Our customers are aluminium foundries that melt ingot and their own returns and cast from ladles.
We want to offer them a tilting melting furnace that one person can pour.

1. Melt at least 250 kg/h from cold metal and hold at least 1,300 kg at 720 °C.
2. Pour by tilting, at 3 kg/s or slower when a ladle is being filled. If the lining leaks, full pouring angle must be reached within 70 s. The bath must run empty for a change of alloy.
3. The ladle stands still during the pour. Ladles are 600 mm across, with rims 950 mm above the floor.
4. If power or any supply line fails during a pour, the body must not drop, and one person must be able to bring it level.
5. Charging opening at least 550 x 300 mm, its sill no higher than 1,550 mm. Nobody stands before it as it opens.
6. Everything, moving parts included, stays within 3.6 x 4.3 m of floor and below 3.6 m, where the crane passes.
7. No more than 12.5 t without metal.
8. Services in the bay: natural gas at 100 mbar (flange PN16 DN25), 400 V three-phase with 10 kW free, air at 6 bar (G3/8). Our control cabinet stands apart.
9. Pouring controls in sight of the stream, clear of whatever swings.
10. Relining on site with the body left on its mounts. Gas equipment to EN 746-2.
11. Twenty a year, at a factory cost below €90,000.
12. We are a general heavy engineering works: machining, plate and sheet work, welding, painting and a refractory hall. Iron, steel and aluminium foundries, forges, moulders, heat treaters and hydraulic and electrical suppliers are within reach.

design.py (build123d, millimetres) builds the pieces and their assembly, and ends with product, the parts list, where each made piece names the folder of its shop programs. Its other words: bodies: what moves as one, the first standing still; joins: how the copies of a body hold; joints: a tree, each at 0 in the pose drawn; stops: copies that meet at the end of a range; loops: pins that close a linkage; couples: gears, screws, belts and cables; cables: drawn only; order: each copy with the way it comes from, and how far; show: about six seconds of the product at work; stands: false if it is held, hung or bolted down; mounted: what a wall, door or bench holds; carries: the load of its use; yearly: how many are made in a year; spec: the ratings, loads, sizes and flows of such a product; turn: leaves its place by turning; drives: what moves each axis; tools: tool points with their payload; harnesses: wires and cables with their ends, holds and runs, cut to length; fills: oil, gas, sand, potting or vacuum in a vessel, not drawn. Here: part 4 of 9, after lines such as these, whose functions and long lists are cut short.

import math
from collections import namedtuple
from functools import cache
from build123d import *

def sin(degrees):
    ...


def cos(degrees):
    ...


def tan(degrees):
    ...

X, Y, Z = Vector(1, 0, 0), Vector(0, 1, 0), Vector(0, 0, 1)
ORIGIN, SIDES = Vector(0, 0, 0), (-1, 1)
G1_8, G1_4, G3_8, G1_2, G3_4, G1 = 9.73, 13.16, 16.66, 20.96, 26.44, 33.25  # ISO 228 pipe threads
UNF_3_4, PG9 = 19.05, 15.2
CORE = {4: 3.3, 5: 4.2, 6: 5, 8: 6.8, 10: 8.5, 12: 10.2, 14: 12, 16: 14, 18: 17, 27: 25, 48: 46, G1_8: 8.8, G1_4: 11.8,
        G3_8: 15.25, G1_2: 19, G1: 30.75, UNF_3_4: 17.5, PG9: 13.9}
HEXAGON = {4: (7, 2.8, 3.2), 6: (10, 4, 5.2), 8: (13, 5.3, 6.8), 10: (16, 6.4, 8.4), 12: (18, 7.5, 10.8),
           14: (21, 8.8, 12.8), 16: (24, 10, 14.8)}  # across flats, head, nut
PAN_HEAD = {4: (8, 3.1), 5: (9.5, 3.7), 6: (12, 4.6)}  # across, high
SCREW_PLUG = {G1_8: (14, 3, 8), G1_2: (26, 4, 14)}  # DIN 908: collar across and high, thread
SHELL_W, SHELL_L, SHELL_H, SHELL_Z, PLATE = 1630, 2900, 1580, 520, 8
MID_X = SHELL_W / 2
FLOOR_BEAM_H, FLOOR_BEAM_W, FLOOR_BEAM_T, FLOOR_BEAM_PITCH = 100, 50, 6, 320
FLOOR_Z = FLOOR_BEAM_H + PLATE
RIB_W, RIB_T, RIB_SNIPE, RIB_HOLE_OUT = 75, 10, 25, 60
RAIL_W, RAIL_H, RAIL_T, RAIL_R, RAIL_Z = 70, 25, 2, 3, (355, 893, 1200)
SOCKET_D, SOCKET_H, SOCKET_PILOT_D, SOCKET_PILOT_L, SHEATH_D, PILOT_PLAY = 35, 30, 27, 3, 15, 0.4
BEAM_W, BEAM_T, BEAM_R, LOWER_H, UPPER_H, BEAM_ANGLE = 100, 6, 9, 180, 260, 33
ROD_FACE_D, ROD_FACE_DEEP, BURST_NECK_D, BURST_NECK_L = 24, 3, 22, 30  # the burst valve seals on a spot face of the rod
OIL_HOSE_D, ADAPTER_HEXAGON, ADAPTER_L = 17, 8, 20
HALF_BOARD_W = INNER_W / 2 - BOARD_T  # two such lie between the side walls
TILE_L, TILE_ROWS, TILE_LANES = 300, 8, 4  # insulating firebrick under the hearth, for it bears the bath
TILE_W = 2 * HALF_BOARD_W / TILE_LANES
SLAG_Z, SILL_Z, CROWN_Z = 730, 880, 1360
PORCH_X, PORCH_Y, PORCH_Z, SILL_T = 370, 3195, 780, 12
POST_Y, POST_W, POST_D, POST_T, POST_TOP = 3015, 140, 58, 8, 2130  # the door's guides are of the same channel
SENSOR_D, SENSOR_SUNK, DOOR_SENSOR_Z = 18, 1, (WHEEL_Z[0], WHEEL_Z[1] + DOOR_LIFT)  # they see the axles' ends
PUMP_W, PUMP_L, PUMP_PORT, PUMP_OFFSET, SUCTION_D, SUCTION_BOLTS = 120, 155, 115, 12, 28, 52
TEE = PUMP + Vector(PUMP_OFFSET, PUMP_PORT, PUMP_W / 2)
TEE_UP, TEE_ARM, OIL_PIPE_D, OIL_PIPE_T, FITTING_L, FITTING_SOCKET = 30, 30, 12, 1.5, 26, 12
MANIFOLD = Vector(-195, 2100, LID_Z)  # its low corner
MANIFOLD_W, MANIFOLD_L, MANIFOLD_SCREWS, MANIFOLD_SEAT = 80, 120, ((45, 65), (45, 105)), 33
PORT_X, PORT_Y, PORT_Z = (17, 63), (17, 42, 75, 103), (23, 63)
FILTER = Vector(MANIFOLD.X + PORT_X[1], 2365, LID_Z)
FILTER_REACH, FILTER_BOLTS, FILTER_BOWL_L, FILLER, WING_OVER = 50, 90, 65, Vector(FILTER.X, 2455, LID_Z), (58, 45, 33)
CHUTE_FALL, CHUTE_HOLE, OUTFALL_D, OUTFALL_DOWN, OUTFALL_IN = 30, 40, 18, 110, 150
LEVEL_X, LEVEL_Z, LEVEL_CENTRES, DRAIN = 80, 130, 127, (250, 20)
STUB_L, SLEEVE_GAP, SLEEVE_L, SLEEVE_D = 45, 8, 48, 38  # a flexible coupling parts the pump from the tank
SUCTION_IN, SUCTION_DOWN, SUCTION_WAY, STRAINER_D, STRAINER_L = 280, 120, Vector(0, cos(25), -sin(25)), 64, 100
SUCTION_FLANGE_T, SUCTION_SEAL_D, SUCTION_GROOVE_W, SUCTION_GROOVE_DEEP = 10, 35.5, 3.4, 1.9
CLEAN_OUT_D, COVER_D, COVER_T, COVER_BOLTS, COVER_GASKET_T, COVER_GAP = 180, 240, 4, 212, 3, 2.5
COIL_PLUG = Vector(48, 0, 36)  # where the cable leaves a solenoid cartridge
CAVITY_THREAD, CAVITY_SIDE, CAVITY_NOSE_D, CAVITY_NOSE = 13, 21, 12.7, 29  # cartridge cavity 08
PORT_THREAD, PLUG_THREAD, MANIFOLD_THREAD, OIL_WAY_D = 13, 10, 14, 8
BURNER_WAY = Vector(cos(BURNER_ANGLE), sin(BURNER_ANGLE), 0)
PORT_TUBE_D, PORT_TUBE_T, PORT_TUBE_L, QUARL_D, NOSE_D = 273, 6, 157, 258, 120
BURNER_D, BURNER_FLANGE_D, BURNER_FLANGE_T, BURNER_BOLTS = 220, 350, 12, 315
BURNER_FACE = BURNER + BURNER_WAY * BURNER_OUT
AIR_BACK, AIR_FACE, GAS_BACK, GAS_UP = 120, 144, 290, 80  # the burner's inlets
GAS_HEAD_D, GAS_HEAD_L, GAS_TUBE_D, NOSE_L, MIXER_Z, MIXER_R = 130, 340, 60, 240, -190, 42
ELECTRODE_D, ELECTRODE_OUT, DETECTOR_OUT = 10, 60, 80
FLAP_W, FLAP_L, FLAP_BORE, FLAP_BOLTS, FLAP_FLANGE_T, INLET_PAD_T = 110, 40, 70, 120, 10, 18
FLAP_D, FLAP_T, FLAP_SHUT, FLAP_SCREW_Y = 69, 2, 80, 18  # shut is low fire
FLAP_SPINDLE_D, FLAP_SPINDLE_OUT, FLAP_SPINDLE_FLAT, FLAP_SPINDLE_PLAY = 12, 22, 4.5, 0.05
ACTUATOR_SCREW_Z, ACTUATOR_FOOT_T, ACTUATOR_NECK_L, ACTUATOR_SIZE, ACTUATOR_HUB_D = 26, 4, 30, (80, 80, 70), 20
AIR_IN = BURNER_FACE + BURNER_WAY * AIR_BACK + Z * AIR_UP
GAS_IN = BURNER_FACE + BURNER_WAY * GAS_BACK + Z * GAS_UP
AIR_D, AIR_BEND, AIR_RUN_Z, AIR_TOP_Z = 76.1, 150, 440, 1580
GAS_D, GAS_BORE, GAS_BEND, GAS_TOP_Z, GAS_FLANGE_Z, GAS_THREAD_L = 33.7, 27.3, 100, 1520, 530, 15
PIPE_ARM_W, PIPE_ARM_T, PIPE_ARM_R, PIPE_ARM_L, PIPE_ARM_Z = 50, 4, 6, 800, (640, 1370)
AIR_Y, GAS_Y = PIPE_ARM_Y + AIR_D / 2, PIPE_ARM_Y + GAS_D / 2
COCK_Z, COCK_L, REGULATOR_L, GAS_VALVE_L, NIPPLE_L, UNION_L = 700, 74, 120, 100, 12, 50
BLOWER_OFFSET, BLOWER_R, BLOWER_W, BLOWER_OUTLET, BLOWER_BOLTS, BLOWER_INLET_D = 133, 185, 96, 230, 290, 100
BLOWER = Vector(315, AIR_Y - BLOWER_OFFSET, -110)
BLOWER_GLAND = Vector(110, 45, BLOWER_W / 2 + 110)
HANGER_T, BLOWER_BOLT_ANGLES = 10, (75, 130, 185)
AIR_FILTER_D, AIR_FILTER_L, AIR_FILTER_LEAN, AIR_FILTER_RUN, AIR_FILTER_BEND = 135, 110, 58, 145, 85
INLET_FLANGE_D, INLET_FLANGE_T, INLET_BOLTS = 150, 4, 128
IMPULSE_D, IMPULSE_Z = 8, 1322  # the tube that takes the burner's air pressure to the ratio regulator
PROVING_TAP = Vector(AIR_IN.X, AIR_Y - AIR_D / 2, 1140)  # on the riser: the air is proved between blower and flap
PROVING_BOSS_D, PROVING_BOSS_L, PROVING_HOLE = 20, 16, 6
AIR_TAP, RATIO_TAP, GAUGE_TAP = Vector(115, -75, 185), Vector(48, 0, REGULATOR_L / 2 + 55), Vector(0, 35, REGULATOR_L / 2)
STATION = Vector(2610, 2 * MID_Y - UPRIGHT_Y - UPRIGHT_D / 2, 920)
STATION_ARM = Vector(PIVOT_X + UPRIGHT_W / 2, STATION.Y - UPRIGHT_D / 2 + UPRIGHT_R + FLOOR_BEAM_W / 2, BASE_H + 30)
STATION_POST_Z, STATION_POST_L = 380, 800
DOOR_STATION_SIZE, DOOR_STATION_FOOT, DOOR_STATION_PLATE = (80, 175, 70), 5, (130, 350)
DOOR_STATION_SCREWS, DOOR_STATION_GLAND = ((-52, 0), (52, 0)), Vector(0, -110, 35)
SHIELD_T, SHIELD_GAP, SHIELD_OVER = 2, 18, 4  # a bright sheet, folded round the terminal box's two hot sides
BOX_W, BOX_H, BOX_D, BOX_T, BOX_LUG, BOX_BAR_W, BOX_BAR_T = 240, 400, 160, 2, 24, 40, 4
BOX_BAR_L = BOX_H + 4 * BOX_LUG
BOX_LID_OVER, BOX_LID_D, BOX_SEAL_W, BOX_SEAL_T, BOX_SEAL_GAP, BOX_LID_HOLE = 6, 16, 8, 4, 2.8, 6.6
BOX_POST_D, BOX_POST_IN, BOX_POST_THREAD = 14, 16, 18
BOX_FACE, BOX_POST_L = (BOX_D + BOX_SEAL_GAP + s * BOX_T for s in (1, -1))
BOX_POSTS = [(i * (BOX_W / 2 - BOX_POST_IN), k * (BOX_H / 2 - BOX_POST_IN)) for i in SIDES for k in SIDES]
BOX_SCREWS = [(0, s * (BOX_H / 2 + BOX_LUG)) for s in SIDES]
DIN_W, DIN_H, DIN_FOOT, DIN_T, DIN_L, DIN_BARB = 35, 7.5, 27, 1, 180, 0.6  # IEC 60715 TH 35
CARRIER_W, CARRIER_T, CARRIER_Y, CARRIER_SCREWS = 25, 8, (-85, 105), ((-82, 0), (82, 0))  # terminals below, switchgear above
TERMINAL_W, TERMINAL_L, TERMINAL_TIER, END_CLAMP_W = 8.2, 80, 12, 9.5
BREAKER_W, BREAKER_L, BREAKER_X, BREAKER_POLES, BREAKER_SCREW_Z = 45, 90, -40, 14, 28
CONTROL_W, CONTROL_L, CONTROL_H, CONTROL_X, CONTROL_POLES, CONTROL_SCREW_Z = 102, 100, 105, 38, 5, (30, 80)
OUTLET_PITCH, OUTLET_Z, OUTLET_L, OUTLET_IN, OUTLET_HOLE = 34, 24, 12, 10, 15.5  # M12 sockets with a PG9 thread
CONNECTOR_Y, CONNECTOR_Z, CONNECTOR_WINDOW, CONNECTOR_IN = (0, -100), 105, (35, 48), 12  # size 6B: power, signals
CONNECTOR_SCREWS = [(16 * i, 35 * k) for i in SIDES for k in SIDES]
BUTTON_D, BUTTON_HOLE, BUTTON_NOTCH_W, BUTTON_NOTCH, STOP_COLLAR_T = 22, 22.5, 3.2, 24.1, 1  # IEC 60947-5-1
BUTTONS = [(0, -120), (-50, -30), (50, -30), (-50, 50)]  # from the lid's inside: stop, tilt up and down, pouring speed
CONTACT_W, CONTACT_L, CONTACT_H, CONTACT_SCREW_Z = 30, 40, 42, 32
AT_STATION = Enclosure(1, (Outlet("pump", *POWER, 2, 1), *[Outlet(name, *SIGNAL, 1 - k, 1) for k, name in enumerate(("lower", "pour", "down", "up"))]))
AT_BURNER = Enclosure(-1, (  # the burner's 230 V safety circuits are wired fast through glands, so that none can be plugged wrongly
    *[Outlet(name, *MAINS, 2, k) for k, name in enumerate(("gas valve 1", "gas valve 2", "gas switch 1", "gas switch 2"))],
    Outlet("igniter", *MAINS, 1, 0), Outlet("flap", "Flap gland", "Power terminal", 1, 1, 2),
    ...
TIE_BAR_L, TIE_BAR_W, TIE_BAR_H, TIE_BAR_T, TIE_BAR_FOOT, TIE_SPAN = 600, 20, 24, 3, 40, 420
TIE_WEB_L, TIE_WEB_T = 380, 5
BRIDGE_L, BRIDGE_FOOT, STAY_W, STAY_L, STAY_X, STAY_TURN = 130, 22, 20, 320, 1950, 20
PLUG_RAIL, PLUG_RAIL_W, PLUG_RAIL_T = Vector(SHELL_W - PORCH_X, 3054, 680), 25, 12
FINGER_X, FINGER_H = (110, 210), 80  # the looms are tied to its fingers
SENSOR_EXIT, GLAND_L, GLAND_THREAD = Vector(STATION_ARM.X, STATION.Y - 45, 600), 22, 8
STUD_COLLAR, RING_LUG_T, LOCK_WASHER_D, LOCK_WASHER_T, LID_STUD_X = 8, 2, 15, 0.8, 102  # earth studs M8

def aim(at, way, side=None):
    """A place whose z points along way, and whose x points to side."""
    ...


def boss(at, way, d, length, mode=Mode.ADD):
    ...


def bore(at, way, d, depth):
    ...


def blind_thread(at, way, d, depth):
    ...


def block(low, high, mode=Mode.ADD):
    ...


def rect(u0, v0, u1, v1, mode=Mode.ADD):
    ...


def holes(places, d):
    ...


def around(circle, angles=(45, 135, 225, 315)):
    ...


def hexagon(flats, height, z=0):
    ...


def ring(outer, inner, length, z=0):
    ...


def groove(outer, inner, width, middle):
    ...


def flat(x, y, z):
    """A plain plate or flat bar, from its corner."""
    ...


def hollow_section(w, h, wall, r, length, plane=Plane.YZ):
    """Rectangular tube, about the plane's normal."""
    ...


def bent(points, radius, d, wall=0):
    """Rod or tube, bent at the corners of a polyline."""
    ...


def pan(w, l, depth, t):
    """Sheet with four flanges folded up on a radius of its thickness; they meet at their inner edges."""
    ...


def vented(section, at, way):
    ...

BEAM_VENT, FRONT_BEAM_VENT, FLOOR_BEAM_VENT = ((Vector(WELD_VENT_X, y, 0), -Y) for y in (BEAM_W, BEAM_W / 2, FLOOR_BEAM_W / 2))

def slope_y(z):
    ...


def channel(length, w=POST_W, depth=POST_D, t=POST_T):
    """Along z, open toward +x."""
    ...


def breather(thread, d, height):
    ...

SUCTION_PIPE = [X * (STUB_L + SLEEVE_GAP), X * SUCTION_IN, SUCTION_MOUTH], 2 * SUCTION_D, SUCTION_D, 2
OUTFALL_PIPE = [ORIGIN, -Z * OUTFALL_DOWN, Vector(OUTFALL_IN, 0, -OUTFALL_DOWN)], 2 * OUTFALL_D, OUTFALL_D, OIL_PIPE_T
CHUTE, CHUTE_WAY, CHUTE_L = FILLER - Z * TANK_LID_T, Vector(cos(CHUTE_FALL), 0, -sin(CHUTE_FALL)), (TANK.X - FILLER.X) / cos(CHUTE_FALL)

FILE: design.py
def make_suction_strainer():
    with BuildPart() as strainer:
        boss(Z * 14, Z, STRAINER_D, STRAINER_L - 14)
        add(hexagon(36, 14))
        bore(ORIGIN, Z, G3_4, 20)
        bore(Z * 17, Z, STRAINER_D - 3, STRAINER_L - 20)
        with Locations(Z * (STRAINER_L / 2 + 7)):
            with PolarLocations(STRAINER_D / 2, 16):
                Box(8, 6, STRAINER_L - 30, mode=Mode.SUBTRACT)  # the mesh lies behind these windows
    return strainer.part


def make_suction_pipe():
    return bent(*SUCTION_PIPE)


def make_suction_stub():
    return ring(SUCTION_D, SUCTION_D - 4, STUB_L)


def make_suction_coupling():
    with BuildPart() as coupling:
        add(ring(SLEEVE_D, SUCTION_D, SLEEVE_L, -SLEEVE_L / 2))
        block((SLEEVE_D / 2 - 3, -8, -20), (SLEEVE_D / 2 + 10, 8, 20))  # its lock
    return coupling.part


def make_outfall_pipe():  # it ends under the lowest oil level
    return bent(*OUTFALL_PIPE)


def make_filler_chute():
    """Along x; it is mitred to the lid's underside and to the tank's wall."""
    with BuildPart() as chute:
        with Locations(-X * CHUTE_L):
            add(hollow_section(PIPE_ARM_W, PIPE_ARM_W, PIPE_ARM_T, PIPE_ARM_R, 3 * CHUTE_L))
        split(bisect_by=Plane(origin=ORIGIN, z_dir=(sin(CHUTE_FALL), -cos(CHUTE_FALL), 0)))
        split(bisect_by=Plane(origin=X * CHUTE_L, z_dir=(-cos(CHUTE_FALL), -sin(CHUTE_FALL), 0)))
    return chute.part


def make_suction_flange():
    with BuildPart() as flange:
        with BuildSketch():
            RectangleRounded(SUCTION_BOLTS + 24, 46, 12)
            holes([(0, 0)], SUCTION_D + 0.2)
            holes([(s * SUCTION_BOLTS / 2, 0) for s in SIDES], 9)
        extrude(amount=SUCTION_FLANGE_T)
        groove(SUCTION_SEAL_D + SUCTION_GROOVE_W, SUCTION_SEAL_D - SUCTION_GROOVE_W, 2 * SUCTION_GROOVE_DEEP, 0)
    return flange.part


def manifold_holes():
    """Cavities, threads and oil ways, each from its mouth.

    P enters from below and passes the check valve to A at -y; T leaves at +y. The relief and the pouring valve have P
    on the nose and T on the side. Both lowering valves have the load on the side, where their poppets hold it, and T on the nose.
    """
    (left, right), (front, near, far, back), (low, high), w, length = PORT_X, PORT_Y, PORT_Z, MANIFOLD_W, MANIFOLD_L
    check, hand, relief = ((left, near, w), -Z), ((0, far, high), X), ((w, near, low), -X)
    lowering, pouring = ((right, length, high), -Y), ((left, 0, low), Y)
    p, a, t = ((left, near, 0), Z), ((left, 0, high), Y), ((right, length, low), -Y)
    plugs = a_plug, t_plug, riser_plug = ((0, back, high), X), ((w, front, low), -X), ((right, far, w), -Z)
    threads = [*[(*port, G3_8, PORT_THREAD) for port in (p, a, t)], *[(*plug, G1_8, PLUG_THREAD) for plug in plugs],
               *[((x, y, 0), Z, 8, MANIFOLD_THREAD) for x, y in MANIFOLD_SCREWS]]
    ways = [(*p, high), (*pouring, near), (*relief, w - left), (*a, back - 1), (*a_plug, right),
            (*t, length - front - 1), (*t_plug, w - left), (*riser_plug, w - low), (*hand, right), (*lowering, length - far)]
    return (check, hand, relief, lowering, pouring), threads, [(at, way, OIL_WAY_D - abs(way.X) / 2 + abs(way.Z) / 2, depth) for at, way, depth in ways]


def make_manifold():
    cavities, threads, ways = manifold_holes()
    with BuildPart() as manifold:
        Box(MANIFOLD_W, MANIFOLD_L, MANIFOLD_W, align=Align.MIN)
        for mouth in cavities:
            bore(*mouth, UNF_3_4, CAVITY_THREAD)
            bore(*mouth, CORE[UNF_3_4], CAVITY_SIDE)
            bore(*mouth, CAVITY_NOSE_D, CAVITY_NOSE)
        for hole in threads:
            blind_thread(*hole)
        for hole in ways:
            bore(*hole)
    return manifold.part


def cartridge(height):
    """A size 08 screw-in valve, seated on z = 0."""
    with BuildPart() as valve:
        add(hexagon(22.2, 8))
        boss(ORIGIN, -Z, UNF_3_4, CAVITY_THREAD - 2)
        boss(ORIGIN, -Z, 9.7, 28)
        boss(-Z * 28, Z, 12.64, 7)
        bore(-Z * 28, Z, 7, 10)
        boss(ORIGIN, Z, 13, height)
    return valve.part


def make_check_valve():
    return cartridge(10)


def make_relief_valve():
    return cartridge(60)


def make_hand_valve():
    with BuildPart() as valve:
        add(cartridge(20))
        boss(Z * 14, Z, 30, 10)
    return valve.part


def solenoid_cartridge():
    with BuildPart() as valve:
        add(cartridge(75))
        block((-19, -19, 12), (19, 19, 60))  # coil
        block((19, -14, COIL_PLUG.Z - 14), COIL_PLUG + (0, 14, 14))  # plug
    return valve.part


def stud_fitting(thread, pipe, stud=12):
    """A straight fitting seated on z = 0; the pipe goes into its nut."""
    with BuildPart() as fitting:
        boss(ORIGIN, -Z, thread, stud)
        add(hexagon(round(thread + 5), 8))
        boss(ORIGIN, Z, pipe + 4, FITTING_L)
        add(hexagon(round(pipe + 8), 14, FITTING_L - 14))
        bore(Z * FITTING_L, -Z, pipe, FITTING_SOCKET)
        Hole(min(thread - 6, pipe - 3) / 2)
    return fitting.part


def make_oil_hose_end():
    """The crimped end of the hose with its swivel nut, about the seat of the adapter that it goes on."""
    with BuildPart() as end:
        add(hexagon(22, 16, ADAPTER_HEXAGON + 2))
        boss(Z * ADAPTER_L, Z, OIL_HOSE_D, 2 * FITTING_L - ADAPTER_L)
        boss(Z * 2 * FITTING_L, -Z, OIL_HOSE_D + 5, 23)
        bore(ORIGIN, Z, G3_8, ADAPTER_L)
        Hole(OIL_HOSE_D / 5)
    return end.part


def hose_adapter(neck=0):
    """G3/8 at both ends; its hexagon stands on z = 0."""
    with BuildPart() as adapter:
        boss(Z * ADAPTER_L, -Z, G3_8, ADAPTER_L + neck + 12)
        add(hexagon(22, ADAPTER_HEXAGON))
        Hole(OIL_HOSE_D / 5)
    return adapter.part


def make_burst_valve():
    with BuildPart() as valve:
        add(hose_adapter(BURST_NECK_L))
        add(ring(BURST_NECK_D, CORE[G3_8], BURST_NECK_L, -BURST_NECK_L))
    return valve.part


def make_pump_tee():
    with BuildPart() as tee:
        boss(ORIGIN, -Z, G3_8, 12)
        add(hexagon(22, 10))
        boss(ORIGIN, Z, 18, TEE_UP)
        with Locations(aim((0, -TEE_ARM, TEE_UP), Y, X)):
            add(hexagon(22, 2 * TEE_ARM))
        bore(-Z * 12, Z, 8, TEE_UP + 12)
        bore((0, -TEE_ARM, TEE_UP), Y, 9, 2 * TEE_ARM)
        bore((0, -TEE_ARM, TEE_UP), Y, OIL_PIPE_D, FITTING_SOCKET)
        bore((0, TEE_ARM, TEE_UP), -Y, G1_4, 13)
    return tee.part


def dial_gauge():
    with BuildPart() as gauge:
        boss((-14, 0, 52), X, 63, 28)
        fillet(gauge.edges().filter_by(GeomType.CIRCLE), 2)
        bore((14, 0, 52), -X, 56, 2)
        add(hexagon(14, 24))
        boss(ORIGIN, -Z, G1_4, 12)
    return gauge.part


PRESSURE_START = TEE + Vector(0, FITTING_SOCKET - TEE_ARM, TEE_UP)
PRESSURE_RUN = MANIFOLD + Vector(PORT_X[0], PORT_Y[1], FITTING_SOCKET - FITTING_L) - PRESSURE_START
PRESSURE_PIPE = [ORIGIN, Y * PRESSURE_RUN.Y, PRESSURE_RUN], 2 * OIL_PIPE_D, OIL_PIPE_D, OIL_PIPE_T
RETURN_START = MANIFOLD + Vector(PORT_X[1], MANIFOLD_L + FITTING_L - FITTING_SOCKET, PORT_Z[0])


def make_pressure_pipe():
    return bent(*PRESSURE_PIPE)


def make_return_pipe():
    return ring(OIL_PIPE_D, OIL_PIPE_D - 2 * OIL_PIPE_T, FILTER.Y - FILTER_REACH - FITTING_L + FITTING_SOCKET - RETURN_START.Y)


def make_return_filter():
    with BuildPart() as body:
        with BuildSketch():
            Circle(39)
            SlotCenterToCenter(FILTER_BOLTS, 16, rotation=90)
            holes([(0, s * FILTER_BOLTS / 2) for s in SIDES], 6.5)
        extrude(amount=9)
        boss(ORIGIN, Z, 70, 44)
        boss(ORIGIN, Z, 62, 54)
        boss(Z * PORT_Z[0], X, 30, FILTER_REACH)
        bore((FILTER_REACH, 0, PORT_Z[0]), -X, G3_8, 14)
        boss(ORIGIN, -Z, 60, FILTER_BOWL_L)
        bore(-Z * FILTER_BOWL_L, Z, G1_2, 14)  # outlet
        bore(Z * PORT_Z[0], X, 12, FILTER_REACH)
        bore(Z * 32, -Z, CORE[G1_2], 2 * FILTER_BOWL_L)
    return body.part


def make_tank_filler():
    return breather(G1, 50, 45)


def make_level_gauge():
    with BuildPart() as gauge:
        with BuildSketch():
            SlotCenterToCenter(LEVEL_CENTRES, 34)
        extrude(amount=20)
        for s in SIDES:
            boss(X * s * LEVEL_CENTRES / 2, -Z, 10, 15)  # hollow bolts
    return gauge.part


# ---------------------------------------------------------------- firing

FLAP_HOLES = around(FLAP_BOLTS)
HEAD_PORTS = [(way * MIXER_R + Z * GAS_HEAD_L, d) for way, d in ((-Y, 14), (Y, G1_2), (-X, G1_2))]  # spark, detector, sight glass


def make_burner():
    """Flange on z = 0, nozzle toward -z, both inlets at +x."""
    with BuildPart() as burner:
        with BuildSketch():
            Circle(BURNER_FLANGE_D / 2)
            holes(around(BURNER_BOLTS), 13.5)
        extrude(amount=BURNER_FLANGE_T)
        boss(ORIGIN, Z, BURNER_D, 220)  # air housing
        fillet(burner.edges().group_by(Axis.Z)[-1], 25)
        boss(ORIGIN, Z, GAS_HEAD_D, GAS_HEAD_L)
        boss(ORIGIN, -Z, NOSE_D, NOSE_L)
        boss(Z * AIR_BACK, X, FLAP_BORE + 16, AIR_FACE)
        with BuildSketch(Plane(origin=(AIR_FACE, 0, AIR_BACK), x_dir=Y, z_dir=X)):
            RectangleRounded(FLAP_W, FLAP_W, 6)
            holes(FLAP_HOLES, 8)
        extrude(amount=-INLET_PAD_T)
        boss(Z * GAS_BACK, X, 46, GAS_UP)
        boss(AIR_TAP, -X, 24, 60)
        add(ring(BURNER_D - 20, GAS_TUBE_D, 180, 15), mode=Mode.SUBTRACT)
        add(ring(NOSE_D - 10, GAS_TUBE_D, NOSE_L + 20, -NOSE_L), mode=Mode.SUBTRACT)
        bore((GAS_TUBE_D, 0, AIR_BACK), X, FLAP_BORE, AIR_FACE)
        bore(-Z * NOSE_L, Z, 40, NOSE_L + GAS_BACK + 20)
        bore(Z * GAS_BACK, X, 25, GAS_UP)
        bore(AIR_TAP, -X, G1_4, PORT_THREAD)
        bore(AIR_TAP, -X, 6, 70)
        bore((GAS_UP, 0, GAS_BACK), -X, G1, GAS_THREAD_L + 1)
        for at, d in HEAD_PORTS:
            bore(at, -Z, d, PORT_THREAD + 2)
            bore(at, -Z, CORE[14], GAS_HEAD_L / 2)
    return burner.part


def make_mixing_head():
    with BuildPart() as head:
        with BuildSketch():
            Circle(NOSE_D / 2 - 5.5)
            holes([(0, 0)], GAS_TUBE_D)
            holes(around(2 * MIXER_R, range(0, 360, 30)), 18)
        extrude(amount=8)
    return head.part


def make_spark_electrode():
    """Its tip stands 2 off the gas tube's mouth."""
    reach = GAS_HEAD_L + NOSE_L - 10
    with BuildPart() as electrode:
        boss(ORIGIN, Z, ELECTRODE_D, ELECTRODE_OUT / 2)  # terminal
        add(hexagon(21, 8))
        boss(ORIGIN, -Z, 14, 12)
        boss(ORIGIN, -Z, ELECTRODE_D, reach - 20)  # insulator
        add(bent([-Z * (reach - 25), -Z * reach, Vector(0, MIXER_R - GAS_TUBE_D / 2 - 2, -reach)], 5, 3))
    return electrode.part


def make_ignition_transformer():
    """It plugs onto the electrode."""
    with BuildPart() as transformer:
        block((-18, -66, 8), (18, 12, ELECTRODE_OUT))
        fillet(transformer.edges().filter_by(Axis.Z), 4)
        bore(ORIGIN, Z, ELECTRODE_D, ELECTRODE_OUT / 2)
    return transformer.part


def make_flame_detector():
    with BuildPart() as detector:
        boss(Z * 20, Z, 36, DETECTOR_OUT - 20)
        fillet(detector.edges().group_by(Axis.Z)[-1], 5)
        add(hexagon(27, 20))
        boss(ORIGIN, -Z, G1_2, 12)
        bore(Z * 10, -Z, CORE[14], 30)
    return detector.part


def make_sight_glass():
    with BuildPart() as glass:
        add(hexagon(27, 12))
        boss(ORIGIN, -Z, G1_2, 12)
        for s in SIDES:
            bore(Z * (6 + 2 * s), Z * s, 15, 20)
    return glass.part

def make_flap_housing():
    """The air flows along x, the spindle lies along y."""
    with BuildPart() as housing:
        with BuildSketch(Plane.YZ):
            Rectangle(FLAP_W, FLAP_W)
            holes([(0, 0)], FLAP_BORE)
            holes(FLAP_HOLES, 9)
        extrude(amount=FLAP_L / 2, both=True)
        bore(Y * FLAP_W / 2, -Y, FLAP_SPINDLE_D, FLAP_W)
        for s in SIDES:
            blind_thread((0, FLAP_W / 2, s * ACTUATOR_SCREW_Z), -Y, 6, 14)
    return housing.part


def flap_ring(thickness):
    with BuildPart() as part:
        with BuildSketch():
            RectangleRounded(FLAP_W, FLAP_W, 6)
            holes([(0, 0)], FLAP_BORE)
            holes(FLAP_HOLES, 9)
        extrude(amount=thickness)
    return part.part


def make_flap_flange():
    return flap_ring(FLAP_FLANGE_T)


def make_flap_gasket():
    return flap_ring(COVER_GASKET_T)


def make_air_flap():
    with BuildPart() as flap:
        with BuildSketch():
            Circle(FLAP_D / 2)
            holes([(0, s * FLAP_SCREW_Y) for s in SIDES], 4.5)
        extrude(amount=FLAP_T / 2, both=True)
    return flap.part


def make_flap_spindle():
    d, end = FLAP_SPINDLE_D, FLAP_W / 2 + FLAP_SPINDLE_OUT
    with BuildPart() as spindle:
        boss(Y * end, -Y, d - FLAP_SPINDLE_PLAY, FLAP_W + FLAP_SPINDLE_OUT)
        block((-d, -FLAP_BORE / 2, -FLAP_T / 2), (d, FLAP_BORE / 2, d), Mode.SUBTRACT)  # seat of the flap
        block((-d, FLAP_W / 2 + 2, FLAP_SPINDLE_FLAT), (d, end, d), Mode.SUBTRACT)  # the actuator drives this flat
        for s in SIDES:
            bore(Y * s * FLAP_SCREW_Y, -Z, 4, d)
    return spindle.part


def make_flap_actuator():
    """Its foot stands on z = 0."""
    with BuildPart() as actuator:
        with BuildSketch():
            RectangleRounded(ACTUATOR_SIZE[2], FLAP_L, 6)
            holes([(s * ACTUATOR_SCREW_Z, 0) for s in SIDES], 6.6)
        extrude(amount=ACTUATOR_FOOT_T)
        boss(ORIGIN, Z, 30, ACTUATOR_NECK_L)
        with BuildSketch(Plane.XY.offset(ACTUATOR_NECK_L)):
            RectangleRounded(ACTUATOR_SIZE[2], ACTUATOR_SIZE[0], 10)
        extrude(amount=ACTUATOR_SIZE[1])
        bore(ORIGIN, Z, ACTUATOR_HUB_D + 0.1, 2 * ACTUATOR_NECK_L + 0.1)
    return actuator.part


def make_actuator_hub():
    with BuildPart() as hub:
        boss(Z * 2 * ACTUATOR_NECK_L, -Z, ACTUATOR_HUB_D, 2 * ACTUATOR_NECK_L - 2)
        with BuildSketch():
            Circle(FLAP_SPINDLE_D / 2)
            rect(FLAP_SPINDLE_FLAT, -FLAP_SPINDLE_D, FLAP_SPINDLE_D, FLAP_SPINDLE_D, Mode.SUBTRACT)
        extrude(amount=FLAP_SPINDLE_OUT + 2, mode=Mode.SUBTRACT)
    return hub.part


def make_blower():
    """The scroll about z, its outlet toward +y."""
    half = BLOWER_W / 2
    with BuildPart() as blower:
        Cylinder(BLOWER_R, BLOWER_W)
        fillet(blower.edges().filter_by(GeomType.CIRCLE), 15)
        boss(X * BLOWER_OFFSET, Y, AIR_D, BLOWER_OUTLET)
        add(ring(BLOWER_INLET_D - 4, BLOWER_INLET_D - 10, 40, -half - 40))
        bore(Z * (6 - half), Z, 2 * BLOWER_R - 24, BLOWER_W - 24)
        bore(X * BLOWER_OFFSET, Y, AIR_D - 6, BLOWER_OUTLET)
        with BuildSketch():  # the inlet's guard
            Circle(BLOWER_INLET_D / 2 - 5)
            for turn in (0, 90):
                with Locations(Rot(0, 0, turn)):
                    with GridLocations(9, 1, 9, 1):
                        Rectangle(1.5, BLOWER_INLET_D, mode=Mode.SUBTRACT)
        extrude(amount=-half, mode=Mode.SUBTRACT)
        for x, y in around(BLOWER_BOLTS, BLOWER_BOLT_ANGLES):
            bore((x, y, half), -Z, 10, 16)
        for x, y in around(INLET_BOLTS):
            bore((x, y, -half), Z, 6, 6)
        boss(Z * half, Z, 150, 260)  # its motor
        with BuildSketch(Plane.XY.offset(half + 40)):
            with PolarLocations(78, 24):
                Rectangle(16, 4)
        extrude(amount=150)
        boss(Z * (half + 190), Z, 174, 80)
        with BuildSketch(Plane.XY.offset(half + 270)):  # the cowl's grille
            with GridLocations(1, 12, 1, 9):
                SlotOverall(110, 6)
        extrude(amount=-8, mode=Mode.SUBTRACT)
        block((60, -45, half + 60), (130, 45, half + 155))  # terminal box
        boss(BLOWER_GLAND, Y, 24, GLAND_L)
        bore(BLOWER_GLAND, Y, 12, GLAND_L)
        bore(ORIGIN, Z, 24.2, 250)
    return blower.part


def make_blower_wheel():
    with BuildPart() as wheel:
        boss(Z * 15, Z, 24, 234.8)
        boss(Z * 15, Z, 320, 4)
        with PolarLocations(105, 12):
            Box(110, 3, 32)
    return wheel.part


def make_blower_hanger():
    with BuildPart() as hanger:
        with BuildSketch(Plane.YZ):
            low, high = ((slope_y(z) - BLOWER.Y, z - BLOWER.Z) for z in (10, 200))
            Polygon(low, (-180, -45), (-95, -45), (-95, 40), (-40, 95), (75, 95), (75, 170), high, align=None)
            holes(around(BLOWER_BOLTS, BLOWER_BOLT_ANGLES), 11)
        extrude(amount=HANGER_T)
    return hanger.part


AIR_FILTER_WAY = Vector(-cos(AIR_FILTER_LEAN), 0, sin(AIR_FILTER_LEAN))
AIR_FILTER_LEG = AIR_FILTER_BEND * tan(AIR_FILTER_LEAN / 2)
AIR_FILTER_KNEE = -X * (AIR_FILTER_RUN + AIR_FILTER_LEG)
CLOG_SWITCH = AIR_FILTER_KNEE + AIR_FILTER_WAY * (AIR_FILTER_LEG + 55) + AIR_FILTER_WAY.cross(Y) * (AIR_FILTER_D / 2 + 10)


def make_air_filter():
    """The inlet's elbow and its filter pot, from the blower's side toward -x."""
    way, leg, knee = AIR_FILTER_WAY, AIR_FILTER_LEG, AIR_FILTER_KNEE
    with BuildPart() as inlet:
        boss(knee + way * (leg + 2), way, AIR_FILTER_D, AIR_FILTER_L)
        fillet(inlet.edges().filter_by(GeomType.CIRCLE), 5)
        bore(knee + way * leg, way, BLOWER_INLET_D - 2, AIR_FILTER_L - 2)
        with BuildSketch(Plane(origin=knee + way * (leg + AIR_FILTER_L + 2), x_dir=Y, z_dir=way)):
            with GridLocations(1, 8, 1, 9):
                SlotOverall(70, 6)
        extrude(amount=-5, mode=Mode.SUBTRACT)
        boss(CLOG_SWITCH, way, 26, 45)
        add(bent([ORIGIN, knee, knee + way * (leg + 12)], AIR_FILTER_BEND, BLOWER_INLET_D, 2))
        with BuildSketch(Plane.YZ):
            Circle(INLET_FLANGE_D / 2)
            holes([(0, 0)], BLOWER_INLET_D - 2)
            holes(around(INLET_BOLTS), 6.6)
        extrude(amount=-INLET_FLANGE_T)
    return inlet.part


AIR_OUT = BLOWER + Vector(0, BLOWER_OFFSET, BLOWER_OUTLET)
AIR_CORNERS = [AIR_OUT, (AIR_OUT.X, AIR_Y, AIR_RUN_Z), (AIR_IN.X, AIR_Y, AIR_RUN_Z), (AIR_IN.X, AIR_Y, AIR_TOP_Z),
               (AIR_IN.X, AIR_IN.Y, AIR_TOP_Z), AIR_IN]
AIR_PIPE = [Vector(at) - AIR_OUT for at in AIR_CORNERS], AIR_BEND, AIR_D, 3.2


def make_air_pipe():
    with BuildPart() as pipe:
        add(bent(*AIR_PIPE))
        bore(PROVING_TAP - AIR_OUT - Y, Y, PROVING_HOLE, AIR_D / 4)
    return pipe.part


def make_proving_boss():  # G1/4
    return ring(PROVING_BOSS_D, G1_4, PROVING_BOSS_L)


def make_pipe_coupling():
    with BuildPart() as coupling:
        add(ring(AIR_D + 10, AIR_D, 60, -30))
        block((AIR_D / 2 + 2, -14, -25), (AIR_D / 2 + 18, 14, 25))  # its lock
    return coupling.part


def u_bolt_legs(x, d):
    return [x + s * (d / 2 + 4) for s in SIDES]


U_BOLT_X = u_bolt_legs(AIR_IN.X, AIR_D) + u_bolt_legs(GAS_IN.X, GAS_D)


def make_pipe_arm():
    with BuildPart() as arm:
        add(hollow_section(PIPE_ARM_W, PIPE_ARM_W, PIPE_ARM_T, PIPE_ARM_R, PIPE_ARM_L))
        for x in U_BOLT_X:
            bore((x - SHELL_W + PORCH_X, -PIPE_ARM_W, 0), Y, 9, 2 * PIPE_ARM_W)
    return arm.part


def u_bolt(pipe):
    r, leg = pipe / 2 + 4, pipe / 2 + PIPE_ARM_W + 12
    with BuildPart() as bolt:
        with BuildLine() as path:
            Line((-r, -leg), (-r, 0))
            ThreePointArc((-r, 0), (0, r), (r, 0))
            Line((r, 0), (r, -leg))
        with BuildSketch(Plane(origin=(-r, -leg), z_dir=Y)):
            Circle(4)
        sweep(path=path.line)
    return bolt.part


def make_gas_flange():  # PN16 DN25, threaded
    with BuildPart() as flange:
        boss(Z * 2, Z, 115, 16)
        boss(ORIGIN, Z, 68, 2)
        boss(ORIGIN, Z, 52, 28)
        Hole(GAS_BORE / 2)
        bore(Z * 28, -Z, G1, GAS_THREAD_L + 1)
        for at in around(85):
            bore(at, Z, 14, 18)
    return flange.part


INLET_Z = GAS_FLANGE_Z + 28 - GAS_THREAD_L
INLET_L = COCK_Z + GAS_THREAD_L - INLET_Z
TRAIN_L = (COCK_L, REGULATOR_L, GAS_VALVE_L, GAS_VALVE_L, REGULATOR_L)
TRAIN_Z = [COCK_Z + sum(TRAIN_L[:k]) + k * NIPPLE_L for k in range(len(TRAIN_L))]  # each unit's inlet
TRAIN_TOP = TRAIN_Z[-1] + TRAIN_L[-1]
GAS_START = Vector(GAS_IN.X, GAS_Y, TRAIN_TOP + UNION_L - GAS_THREAD_L)
GAS_CORNERS = [GAS_START, (GAS_IN.X, GAS_Y, GAS_TOP_Z), (GAS_IN.X, GAS_IN.Y, GAS_TOP_Z), GAS_IN + Z * (UNION_L - GAS_THREAD_L)]
GAS_PIPE = [Vector(at) - GAS_START for at in GAS_CORNERS], GAS_BEND, GAS_D, (GAS_D - GAS_BORE) / 2
IMPULSE_TAPS = (aim(BURNER_FACE, BURNER_WAY, Z) * Pos(AIR_TAP)).position, Vector(GAS_IN.X, GAS_Y, TRAIN_Z[-1]) + RATIO_TAP
IMPULSE_START, IMPULSE_END = (tap + Z * (FITTING_L - FITTING_SOCKET) for tap in IMPULSE_TAPS)
IMPULSE_CORNERS = [IMPULSE_START, *[Vector(tap.X, tap.Y, IMPULSE_Z) for tap in IMPULSE_TAPS], IMPULSE_END]
IMPULSE_TUBE = [at - IMPULSE_START for at in IMPULSE_CORNERS], 3 * IMPULSE_D, IMPULSE_D, 1


def make_gas_inlet_pipe():  # G1 at both ends
    with BuildPart() as pipe:
        add(ring(G1, GAS_BORE, INLET_L))
        add(ring(GAS_D, GAS_BORE, INLET_L - 40, 20))
    return pipe.part


def make_gas_pipe():
    return bent(*GAS_PIPE)


def make_impulse_tube():
    return bent(*IMPULSE_TUBE)


def make_gas_nipple():
    with BuildPart() as nipple:
        boss(-Z * GAS_THREAD_L, Z, G1, NIPPLE_L + 2 * GAS_THREAD_L)
        add(hexagon(36, NIPPLE_L))
        Hole(12.5)
    return nipple.part


def make_gas_union():
    with BuildPart() as union:
        boss(ORIGIN, -Z, G1, GAS_THREAD_L)
        add(hexagon(41, 20))
        add(hexagon(50, UNION_L - 20, 20))
        Hole(12.5)
        bore(Z * UNION_L, -Z, GAS_D, GAS_THREAD_L)
    return union.part


def cut_gas_way(length):
    bore(ORIGIN, Z, 25, length)
    bore(ORIGIN, Z, G1, GAS_THREAD_L + 1)
    bore(Z * length, -Z, G1, GAS_THREAD_L + 1)


def make_gas_cock():
    with BuildPart() as body:
        boss(ORIGIN, Z, 39, COCK_L)
        add(hexagon(40, 17))
        add(hexagon(40, 17, COCK_L - 17))
        boss(Z * COCK_L / 2, X, 17, 38)
        cut_gas_way(COCK_L)
        with Locations(aim(Z * COCK_L / 2, Z, Y)):
            Sphere(17.65, mode=Mode.SUBTRACT)
        bore(Z * COCK_L / 2, X, 10.2, 40)
    return body.part


def make_gas_cock_handle():
    with BuildPart() as handle:
        with Locations(aim(ORIGIN, Z, Y)):
            Sphere(17.5)
        boss(ORIGIN, X, 10, 48)
        Hole(12.5)
        with BuildSketch(Plane.XZ):
            Polygon((38.3, 10), (38.3, -14), (52, -30), (52, -115), (56, -115), (56, -28), (42, -12), (42, 10), align=None)
        extrude(amount=10, both=True)
    return handle.part


def regulator_body():
    with BuildPart() as regulator:
        add(hexagon(46, REGULATOR_L))
        block((-30, -35, 20), (35, 35, REGULATOR_L - 20))
        boss((35, 0, REGULATOR_L / 2), X, 110, 26)  # diaphragm
        boss((35, 0, REGULATOR_L / 2), X, 36, 95)  # spring tower
        cut_gas_way(REGULATOR_L)
    return regulator.part


def make_gas_regulator():
    with BuildPart() as regulator:
        add(regulator_body())
        bore(GAUGE_TAP, -Y, G1_4, PORT_THREAD)
    return regulator.part


def make_ratio_regulator():
    with BuildPart() as regulator:
        add(regulator_body())
        boss(RATIO_TAP, -Z, 22, 10)
        bore(RATIO_TAP, -Z, G1_4, PORT_THREAD)
    return regulator.part


def make_gas_valve():
    with BuildPart() as valve:
        add(hexagon(46, GAS_VALVE_L))
        block((-30, -35, 15), (40, 35, GAS_VALVE_L - 15))
        boss((40, 0, GAS_VALVE_L / 2), X, 66, 80)  # coil
        block((60, -62, 32), (100, -25, 68))  # plug
        cut_gas_way(GAS_VALVE_L)
        bore((0, 35, GAS_VALVE_L / 2), -Y, G1_4, 11)  # for a pressure switch
    return valve.part


def make_pressure_switch():
    with BuildPart() as switch:
        boss(ORIGIN, -Z, G1_4, 10)
        add(hexagon(19, 10))
        with BuildSketch(Plane.XY.offset(10)):
            RectangleRounded(60, 60, 8)
        extrude(amount=45)
    return switch.part


def thermocouple(length):
    with BuildPart() as probe:
        boss(Z * 35, Z, 60, 50)  # head
        fillet(probe.edges().group_by(Axis.Z)[-1], 15)
        boss(Z * 52, X, 22, 50)
        add(hexagon(27, 12))
        boss(ORIGIN, -Z, G1_2, 15)
        boss(Z * 35, -Z, SHEATH_D, length + 35)
    return probe.part


# ---------------------------------------------------------------- electrics and fasteners

def make_door_sensor():
    """M18 x 1; its lock nut stands on z = 0, its face looks to -z."""
    with BuildPart() as sensor:
        boss(Z * (SENSOR_SUNK - POST_T), Z, SENSOR_D, 55)
        boss(ORIGIN, Z, 12, 60)
        add(hexagon(24, 4))
    return sensor.part


def make_tilt_sensor():
    """The same, set out to the ear: the face looks to +z."""
    with BuildPart() as sensor:
        boss(Z * 16, -Z, SENSOR_D, 55)
        boss(ORIGIN, -Z, 12, 52)
        add(hexagon(24, 4))
    return sensor.part


def outlets(box):
    """The seats of the sockets and glands in a box's underside."""
    return [aim((box.side * outlet.column * OUTLET_PITCH, -BOX_H / 2, OUTLET_Z + outlet.row * OUTLET_PITCH), -Y, X) for outlet in box.outlets]


def blocks(box):
    return [(outlet, k) for outlet in box.outlets for k in range(outlet.blocks)]


def connectors(box):
    return [aim((box.side * BOX_W / 2, y, CONNECTOR_Z), X * box.side, Z) for y in CONNECTOR_Y]


def box_holes(box):
    return [*[(seat, OUTLET_HOLE) for seat in outlets(box)], *[(seat * Pos(at), 4.5) for seat in connectors(box) for at in CONNECTOR_SCREWS]]


def wall_box(box):
    """Its back lies on z = 0, and y points up."""
    with BuildPart() as part:
        add(pan(BOX_W, BOX_H, BOX_D, BOX_T))
        for seat, d in box_holes(box):
            bore(seat.position, -seat.z_axis.direction, d, BOX_T)
        with BuildSketch(*map(Plane, connectors(box))):
            RectangleRounded(*CONNECTOR_WINDOW, 2)
        extrude(amount=-BOX_T, mode=Mode.SUBTRACT)
    return part.part


def make_station_box():
    return wall_box(AT_STATION)


def make_terminal_box():
    return wall_box(AT_BURNER)


BOX_LID = BOX_W + 2 * BOX_LID_OVER, BOX_H + 2 * BOX_LID_OVER, BOX_LID_D, BOX_T


def make_terminal_box_lid():
    with BuildPart() as lid:
        add(pan(*BOX_LID))
        for at in BOX_POSTS:
            bore(at, Z, BOX_LID_HOLE, BOX_T)
    return lid.part


def button_hole():
    with BuildSketch() as hole:
        Circle(BUTTON_HOLE / 2)
        rect(-BUTTON_NOTCH_W / 2, BUTTON_HOLE / 2 - BUTTON_NOTCH, BUTTON_NOTCH_W / 2, 0)
    return hole.sketch


def make_station_lid():
    hole = button_hole()
    with BuildPart() as lid:
        add(make_terminal_box_lid())
        with BuildSketch():
            with Locations(*BUTTONS):
                add(hole)
        extrude(amount=BOX_T, mode=Mode.SUBTRACT)
    return lid.part


def make_box_seal():
    with BuildPart() as seal:
        with BuildSketch():
            RectangleRounded(BOX_W + 2 * BOX_T, BOX_H + 2 * BOX_T, BOX_T)
            RectangleRounded(BOX_W + 2 * (BOX_T - BOX_SEAL_W), BOX_H + 2 * (BOX_T - BOX_SEAL_W), BOX_T, mode=Mode.SUBTRACT)
        extrude(amount=BOX_SEAL_T)
    return seal.part


def make_box_post():
    with BuildPart() as post:
        boss(ORIGIN, Z, BOX_POST_D, BOX_POST_L)
        blind_thread(Z * BOX_POST_L, -Z, 6, BOX_POST_THREAD)
    return post.part


def box_strap(width, hole, thickness):
    with BuildPart() as strap:
        with BuildSketch():
            RectangleRounded(width, BOX_BAR_L, 6)
            holes(BOX_SCREWS, hole)
        extrude(amount=thickness)
    return strap.part


def make_box_bar():
    return box_strap(BOX_BAR_W, 9, BOX_BAR_T)


def make_box_plate():
    return box_strap(100, 8, -PLATE)


def make_heat_shield():
    """It lies between plate and bar, and its side leaf stands between the porch and the box."""
    fold, top = BOX_W / 2 + SHIELD_GAP, BOX_D + SHIELD_OVER
    with BuildPart() as shield:
        with BuildSketch(Plane.XZ):
            with BuildLine():
                FilletPolyline((-BOX_W, SHIELD_T / 2), (fold + SHIELD_T / 2, SHIELD_T / 2), (fold + SHIELD_T / 2, 2 * top), radius=1.5 * SHIELD_T)
                offset(amount=SHIELD_T / 2)
            make_face()
            rect(-BOX_W / 2, -SHIELD_T, BOX_W, top, Mode.INTERSECT)
        extrude(amount=BOX_BAR_L / 2, both=True)
        for at in BOX_SCREWS:
            bore(at, Z, 9, SHIELD_T)
    return shield.part


def make_station_arm():
    arm = hollow_section(FLOOR_BEAM_W, FLOOR_BEAM_H, FLOOR_BEAM_T, BEAM_R, STATION.X - POST_T - STATION_ARM.X)
    return vented(arm, *FLOOR_BEAM_VENT)


STATION_THREADS = [Vector(0, 0, STATION.Z - STATION_POST_Z + z) for _, z in BOX_SCREWS]


def make_station_post():
    with BuildPart() as post:
        add(channel(STATION_POST_L))
        for at in STATION_THREADS:
            bore(at, X, 8, POST_T)
    return post.part


def make_door_station_plate():
    with BuildPart() as plate:
        with BuildSketch():
            RectangleRounded(*DOOR_STATION_PLATE, 6)
            holes(DOOR_STATION_SCREWS, 6)
        extrude(amount=-PLATE)
    return plate.part


def make_door_station():
    """A cast enclosure with emergency stop, up and down; its back lies on z = 0, and y points up."""
    w, h, depth = DOOR_STATION_SIZE
    heads = [Pos(0, y, depth) * push_button(*size) for y, size in ((50, (40, 36)), (-10, (24, 14)), (-55, (24, 14)))]
    with BuildPart() as station:
        with BuildSketch():
            RectangleRounded(w, h, 8)
        extrude(amount=depth)
        fillet(station.edges().group_by(Axis.Z)[-1], 4)
        with BuildSketch():
            RectangleRounded(DOOR_STATION_PLATE[0] - 6, 30, 6)
            holes(DOOR_STATION_SCREWS, 6.6)
        extrude(amount=DOOR_STATION_FOOT)
        boss(DOOR_STATION_GLAND, Y, 18, h / 2)
        add(heads)
    return station.part


def make_rail_carrier():
    with BuildPart() as carrier:
        with BuildSketch():
            Rectangle(DIN_L, CARRIER_W)
            holes(CARRIER_SCREWS, 5)
        extrude(amount=CARRIER_T)
    return carrier.part


def make_din_rail():
    with BuildPart() as part:
        with BuildSketch(Plane.YZ):
            rect(-DIN_W / 2, DIN_H - DIN_T, DIN_W / 2, DIN_H)
            rect(-DIN_FOOT / 2, 0, DIN_FOOT / 2, DIN_H)
            rect(DIN_T - DIN_FOOT / 2, DIN_T, DIN_FOOT / 2 - DIN_T, DIN_H, Mode.SUBTRACT)
        extrude(amount=DIN_L / 2, both=True)
        for at in CARRIER_SCREWS:
            bore(at, Z, 5.5, DIN_T)
    return part.part


def rail_device(width, *tiers):
    """It snaps on the rail's lips at z = 0; each tier has a length and a height."""
    with BuildPart() as device:
        with BuildSketch(Plane.YZ):
            rect(-DIN_W / 2 - 1.5, -3 * DIN_T, DIN_W / 2 + 1.5, 0)
            rect(-DIN_W / 2, -DIN_T, DIN_W / 2, 0, Mode.SUBTRACT)
            rect(DIN_BARB - DIN_W / 2, -DIN_H, DIN_W / 2 - DIN_BARB, 0, Mode.SUBTRACT)
            for length, height in tiers:
                rect(-length / 2, 0, length / 2, height)
        extrude(amount=width / 2, both=True)
    return device.part


def make_terminal():
    """Four through terminals, one above the other."""
    with BuildPart() as terminal:
        add(rail_device(TERMINAL_W - 0.1, (TERMINAL_L, 5 * TERMINAL_TIER), (TERMINAL_L / 3, 5.5 * TERMINAL_TIER)))
        for s in SIDES:
            for tier in range(1, 5):
                bore((0, s * TERMINAL_L / 2, tier * TERMINAL_TIER), -Y * s, 4, 6)
    return terminal.part


def make_end_clamp():
    return rail_device(END_CLAMP_W, (50, 20), (24, 30))


def overload_breaker():
    with BuildPart() as breaker:
        add(rail_device(BREAKER_W, (BREAKER_L, 45), (BREAKER_L / 2, 68)))
        boss(Z * 68, Z, 28, 6)  # its knob
        block((-4, -13, 74), (4, 13, 84))
        for s in SIDES:
            for k in (-1, 0, 1):
                bore((k * BREAKER_POLES, s * BREAKER_L / 2, BREAKER_SCREW_Z), -Y * s, 6, 6)
                bore((k * BREAKER_POLES, s * (BREAKER_L / 2 - 10), 45), -Z, 7, 6)
    return breaker.part


def make_burner_control():
    with BuildPart() as control:
        add(rail_device(CONTROL_W, (CONTROL_L, CONTROL_H)))
        block((-20, 10, CONTROL_H - 1), (20, 32, CONTROL_H), Mode.SUBTRACT)  # display
        boss((0, -20, CONTROL_H), Z, 14, 4)  # reset
    return control.part


def make_socket():
    with BuildPart() as socket:
        add(hexagon(18, 4))
        boss(ORIGIN, Z, 15, OUTLET_L)
        boss(ORIGIN, -Z, PG9, OUTLET_IN)
    return socket.part


def make_socket_nut():
    with BuildPart() as part:
        add(hexagon(18, 3))
        Hole(PG9 / 2)
    return part.part


def make_connector():
    """A bulkhead housing with its male insert and its locking lever."""
    with BuildPart() as connector:
        with BuildSketch():
            RectangleRounded(43, 80, 4)
            holes(CONNECTOR_SCREWS, 4.5)
        extrude(amount=4)
        with BuildSketch():
            RectangleRounded(43, 60, 5)
        extrude(amount=29)
        block((-17, -23, 12), (17, 23, 29), Mode.SUBTRACT)
        block((-13.5, -22, -CONNECTOR_IN), (13.5, 22, 0))
        with BuildSketch(Plane.XY.offset(12)):  # lever
            rect(-6, -32, 32, 32)
            rect(-6, -30, 28, 30, Mode.SUBTRACT)
            rect(8, -32, 24, -30.5, Mode.SUBTRACT)
            rect(8, 30.5, 24, 32, Mode.SUBTRACT)
        extrude(amount=12)
    return connector.part


def push_button(d, height):
    with BuildPart() as button:
        boss(Z * (height - 12), Z, d, 12)
        fillet(button.edges().group_by(Axis.Z)[-1], d / 8)
        boss(ORIGIN, Z, 30, height - 6)
        boss(ORIGIN, -Z, BUTTON_D, 14)
    return button.part


def make_contact_block():
    with BuildPart() as contacts:
        add(ring(CONTACT_W - 1, BUTTON_D, 16))
        block((-CONTACT_W / 2, -CONTACT_L / 2, 16), (CONTACT_W / 2, CONTACT_L / 2, CONTACT_H))
    return contacts.part


def tie_strip(length, foot):
    """A raised strip that cables are tied to."""
    with BuildPart() as bar:
        with BuildSketch(Plane.XZ):
            with BuildLine():
                end, leg, low, top = length / 2, length / 2 - foot, TIE_BAR_T / 2, TIE_BAR_H - TIE_BAR_T / 2
                FilletPolyline((-end, low), (-leg, low), (TIE_BAR_H - leg, top), (leg - TIE_BAR_H, top), (leg, low), (end, low),
                               radius=1.5 * TIE_BAR_T)
                offset(amount=TIE_BAR_T / 2)
            make_face()
            rect(-end, 0, end, TIE_BAR_H + 1, Mode.INTERSECT)
        extrude(amount=TIE_BAR_W / 2, both=True)
    return bar.part


def make_tie_bar():
    return tie_strip(TIE_BAR_L, TIE_BAR_FOOT)


def make_tie_bar_web():
    with BuildPart() as web:
        Box(TIE_WEB_L, TIE_WEB_T, TIE_BAR_H - TIE_BAR_T, align=(Align.CENTER, Align.CENTER, Align.MIN))
    return web.part


def make_cable_bridge():
    return tie_strip(BRIDGE_L, BRIDGE_FOOT)


def make_cable_stay():
    return flat(STAY_W, STAY_W, STAY_L)


def make_plug_rail():
    with BuildPart() as comb:
        with BuildSketch(Plane.XZ) as outline:
            rect(0, 0, FINGER_X[-1], PLUG_RAIL_W)
            for x in FINGER_X:
                rect(x - TIE_BAR_W / 2, 0, x + TIE_BAR_W / 2, FINGER_H)
            fillet(outline.vertices().filter_by(lambda corner: corner.X > 0), 4)
        extrude(amount=-PLUG_RAIL_T)
    return comb.part


def cable_gland(cable):
    with BuildPart() as gland:
        boss(ORIGIN, Z, 16, GLAND_L)
        fillet(gland.edges().group_by(Axis.Z)[-1], 3)
        add(hexagon(17, 4))
        add(hexagon(17, 9, 8))
        boss(ORIGIN, -Z, PG9, GLAND_THREAD)
        Hole(cable / 2)  # its insert, closed on the cable
        bore(Z * (GLAND_L - 10), -Z, 10, GLAND_L)
    return gland.part


def make_earth_stud():
    with BuildPart() as part:
        boss(ORIGIN, Z, 16, STUD_COLLAR)
        boss(Z * STUD_COLLAR, Z, 8, 14)
    return part.part


def make_lock_washer():
    with BuildPart() as washer:
        with BuildSketch():
            Circle(LOCK_WASHER_D / 2)
            holes([(0, 0)], 8.4)
            with PolarLocations(LOCK_WASHER_D / 2, 14):
                Rectangle(3, 0.6, mode=Mode.SUBTRACT)
        extrude(amount=LOCK_WASHER_T)
    return washer.part


def bolt(d, length):
    with BuildPart() as part:
        add(hexagon(*HEXAGON[d][:2]))
        boss(ORIGIN, -Z, d, length)
    return part.part


def pan_screw(d, length):
    across, high = PAN_HEAD[d]
    with BuildPart() as part:
        boss(ORIGIN, Z, across, high)
        fillet(part.edges().group_by(Axis.Z)[-1], high / 2)
        boss(ORIGIN, -Z, d, length)
    return part.part


def nut(d):
    with BuildPart() as part:
        add(hexagon(HEXAGON[d][0], HEXAGON[d][2]))
        Hole(d / 2)
    return part.part


def set_screw(d, length):
    with BuildPart() as part:
        boss(ORIGIN, -Z, d, length)
        add(hexagon(round(d / 2), 4, -4), mode=Mode.SUBTRACT)
    return part.part


def screw_plug(thread):
    collar, height, length = SCREW_PLUG[thread]
    with BuildPart() as plug:
        boss(ORIGIN, -Z, thread, length)
        boss(ORIGIN, Z, collar, height)
        add(hexagon(round(thread / 2), 2 * height, -height), mode=Mode.SUBTRACT)
    return plug.part


def make_wing_nut():
    with BuildPart() as part:
        Cone(10, 8, 13, align=(Align.CENTER, Align.CENTER, Align.MIN))
        with BuildSketch(Plane.XZ):
            Polygon((-9, 4), (9, 4), (25, 17), (22, 26), (7, 13), (-7, 13), (-22, 26), (-25, 17), align=None)
        extrude(amount=2, both=True)
        Hole(5)
    return part.part


def make_grease_nipple():
    with BuildPart() as nipple:
        with BuildSketch(Plane.XZ):
            Polygon((0, -5.5), (G1_8 / 2, -5.5), (G1_8 / 2, 1), (2.5, 4), (2.5, 6), (3.25, 7), (3.25, 8), (1.6, 10.5), (0, 10.5),
                    align=None)
        revolve(axis=Axis.Z)
        add(hexagon(11, 3))
    return nipple.part


# ---------------------------------------------------------------- places

def slant(angle):
    """A direction square to x, so many degrees up from +y."""
    return Vector(0, cos(angle), sin(angle))


def on_body(at, way=Z, side=None):
    return BODY * (aim(at, way, side) if side is not None or way != Z else Pos(at))


def rear_rib(y, z=0):
    return on_body((0, y + RIB_T / 2, z), Z, -X)


def front_rib(y, z=0):
    return on_body((SHELL_W, y + RIB_T / 2, z))


def side_rails(x, ribs, rows=RAIL_Z):
    return [on_body((x, y + RIB_T, z + RAIL_H / 2), Z, Y) for y in ribs for z in rows]


def end_rails(y, ribs, rows=RAIL_Z):
    return [on_body((x + RIB_T, y, z + RAIL_H / 2)) for x in ribs for z in rows]


def halves(at, way=Z):
    """Two boards side by side between the side walls."""
    return [on_body(Vector(at) + X * x, way, X) for x in (MID_X - HALF_BOARD_W, MID_X)]


def tile_rows(rows):
    return [on_body((MID_X - HALF_BOARD_W + k * TILE_W, y, FLOOR_Z)) for y in rows for k in range(TILE_LANES)]


def hung(studs):
    """Roof modules, each with its x toward the nearer wall."""
    return [on_body((x, y, CROWN_Z), Z, X if x >= MID_X else -X) for x, y in studs]


def copies(piece, places):
    return [place * piece for place in places]


def pattern(place, points, z=0, flip=False):
    return [place * Pos(x, y, z) * Rot(180 * flip, 0, 0) for x, y in points]
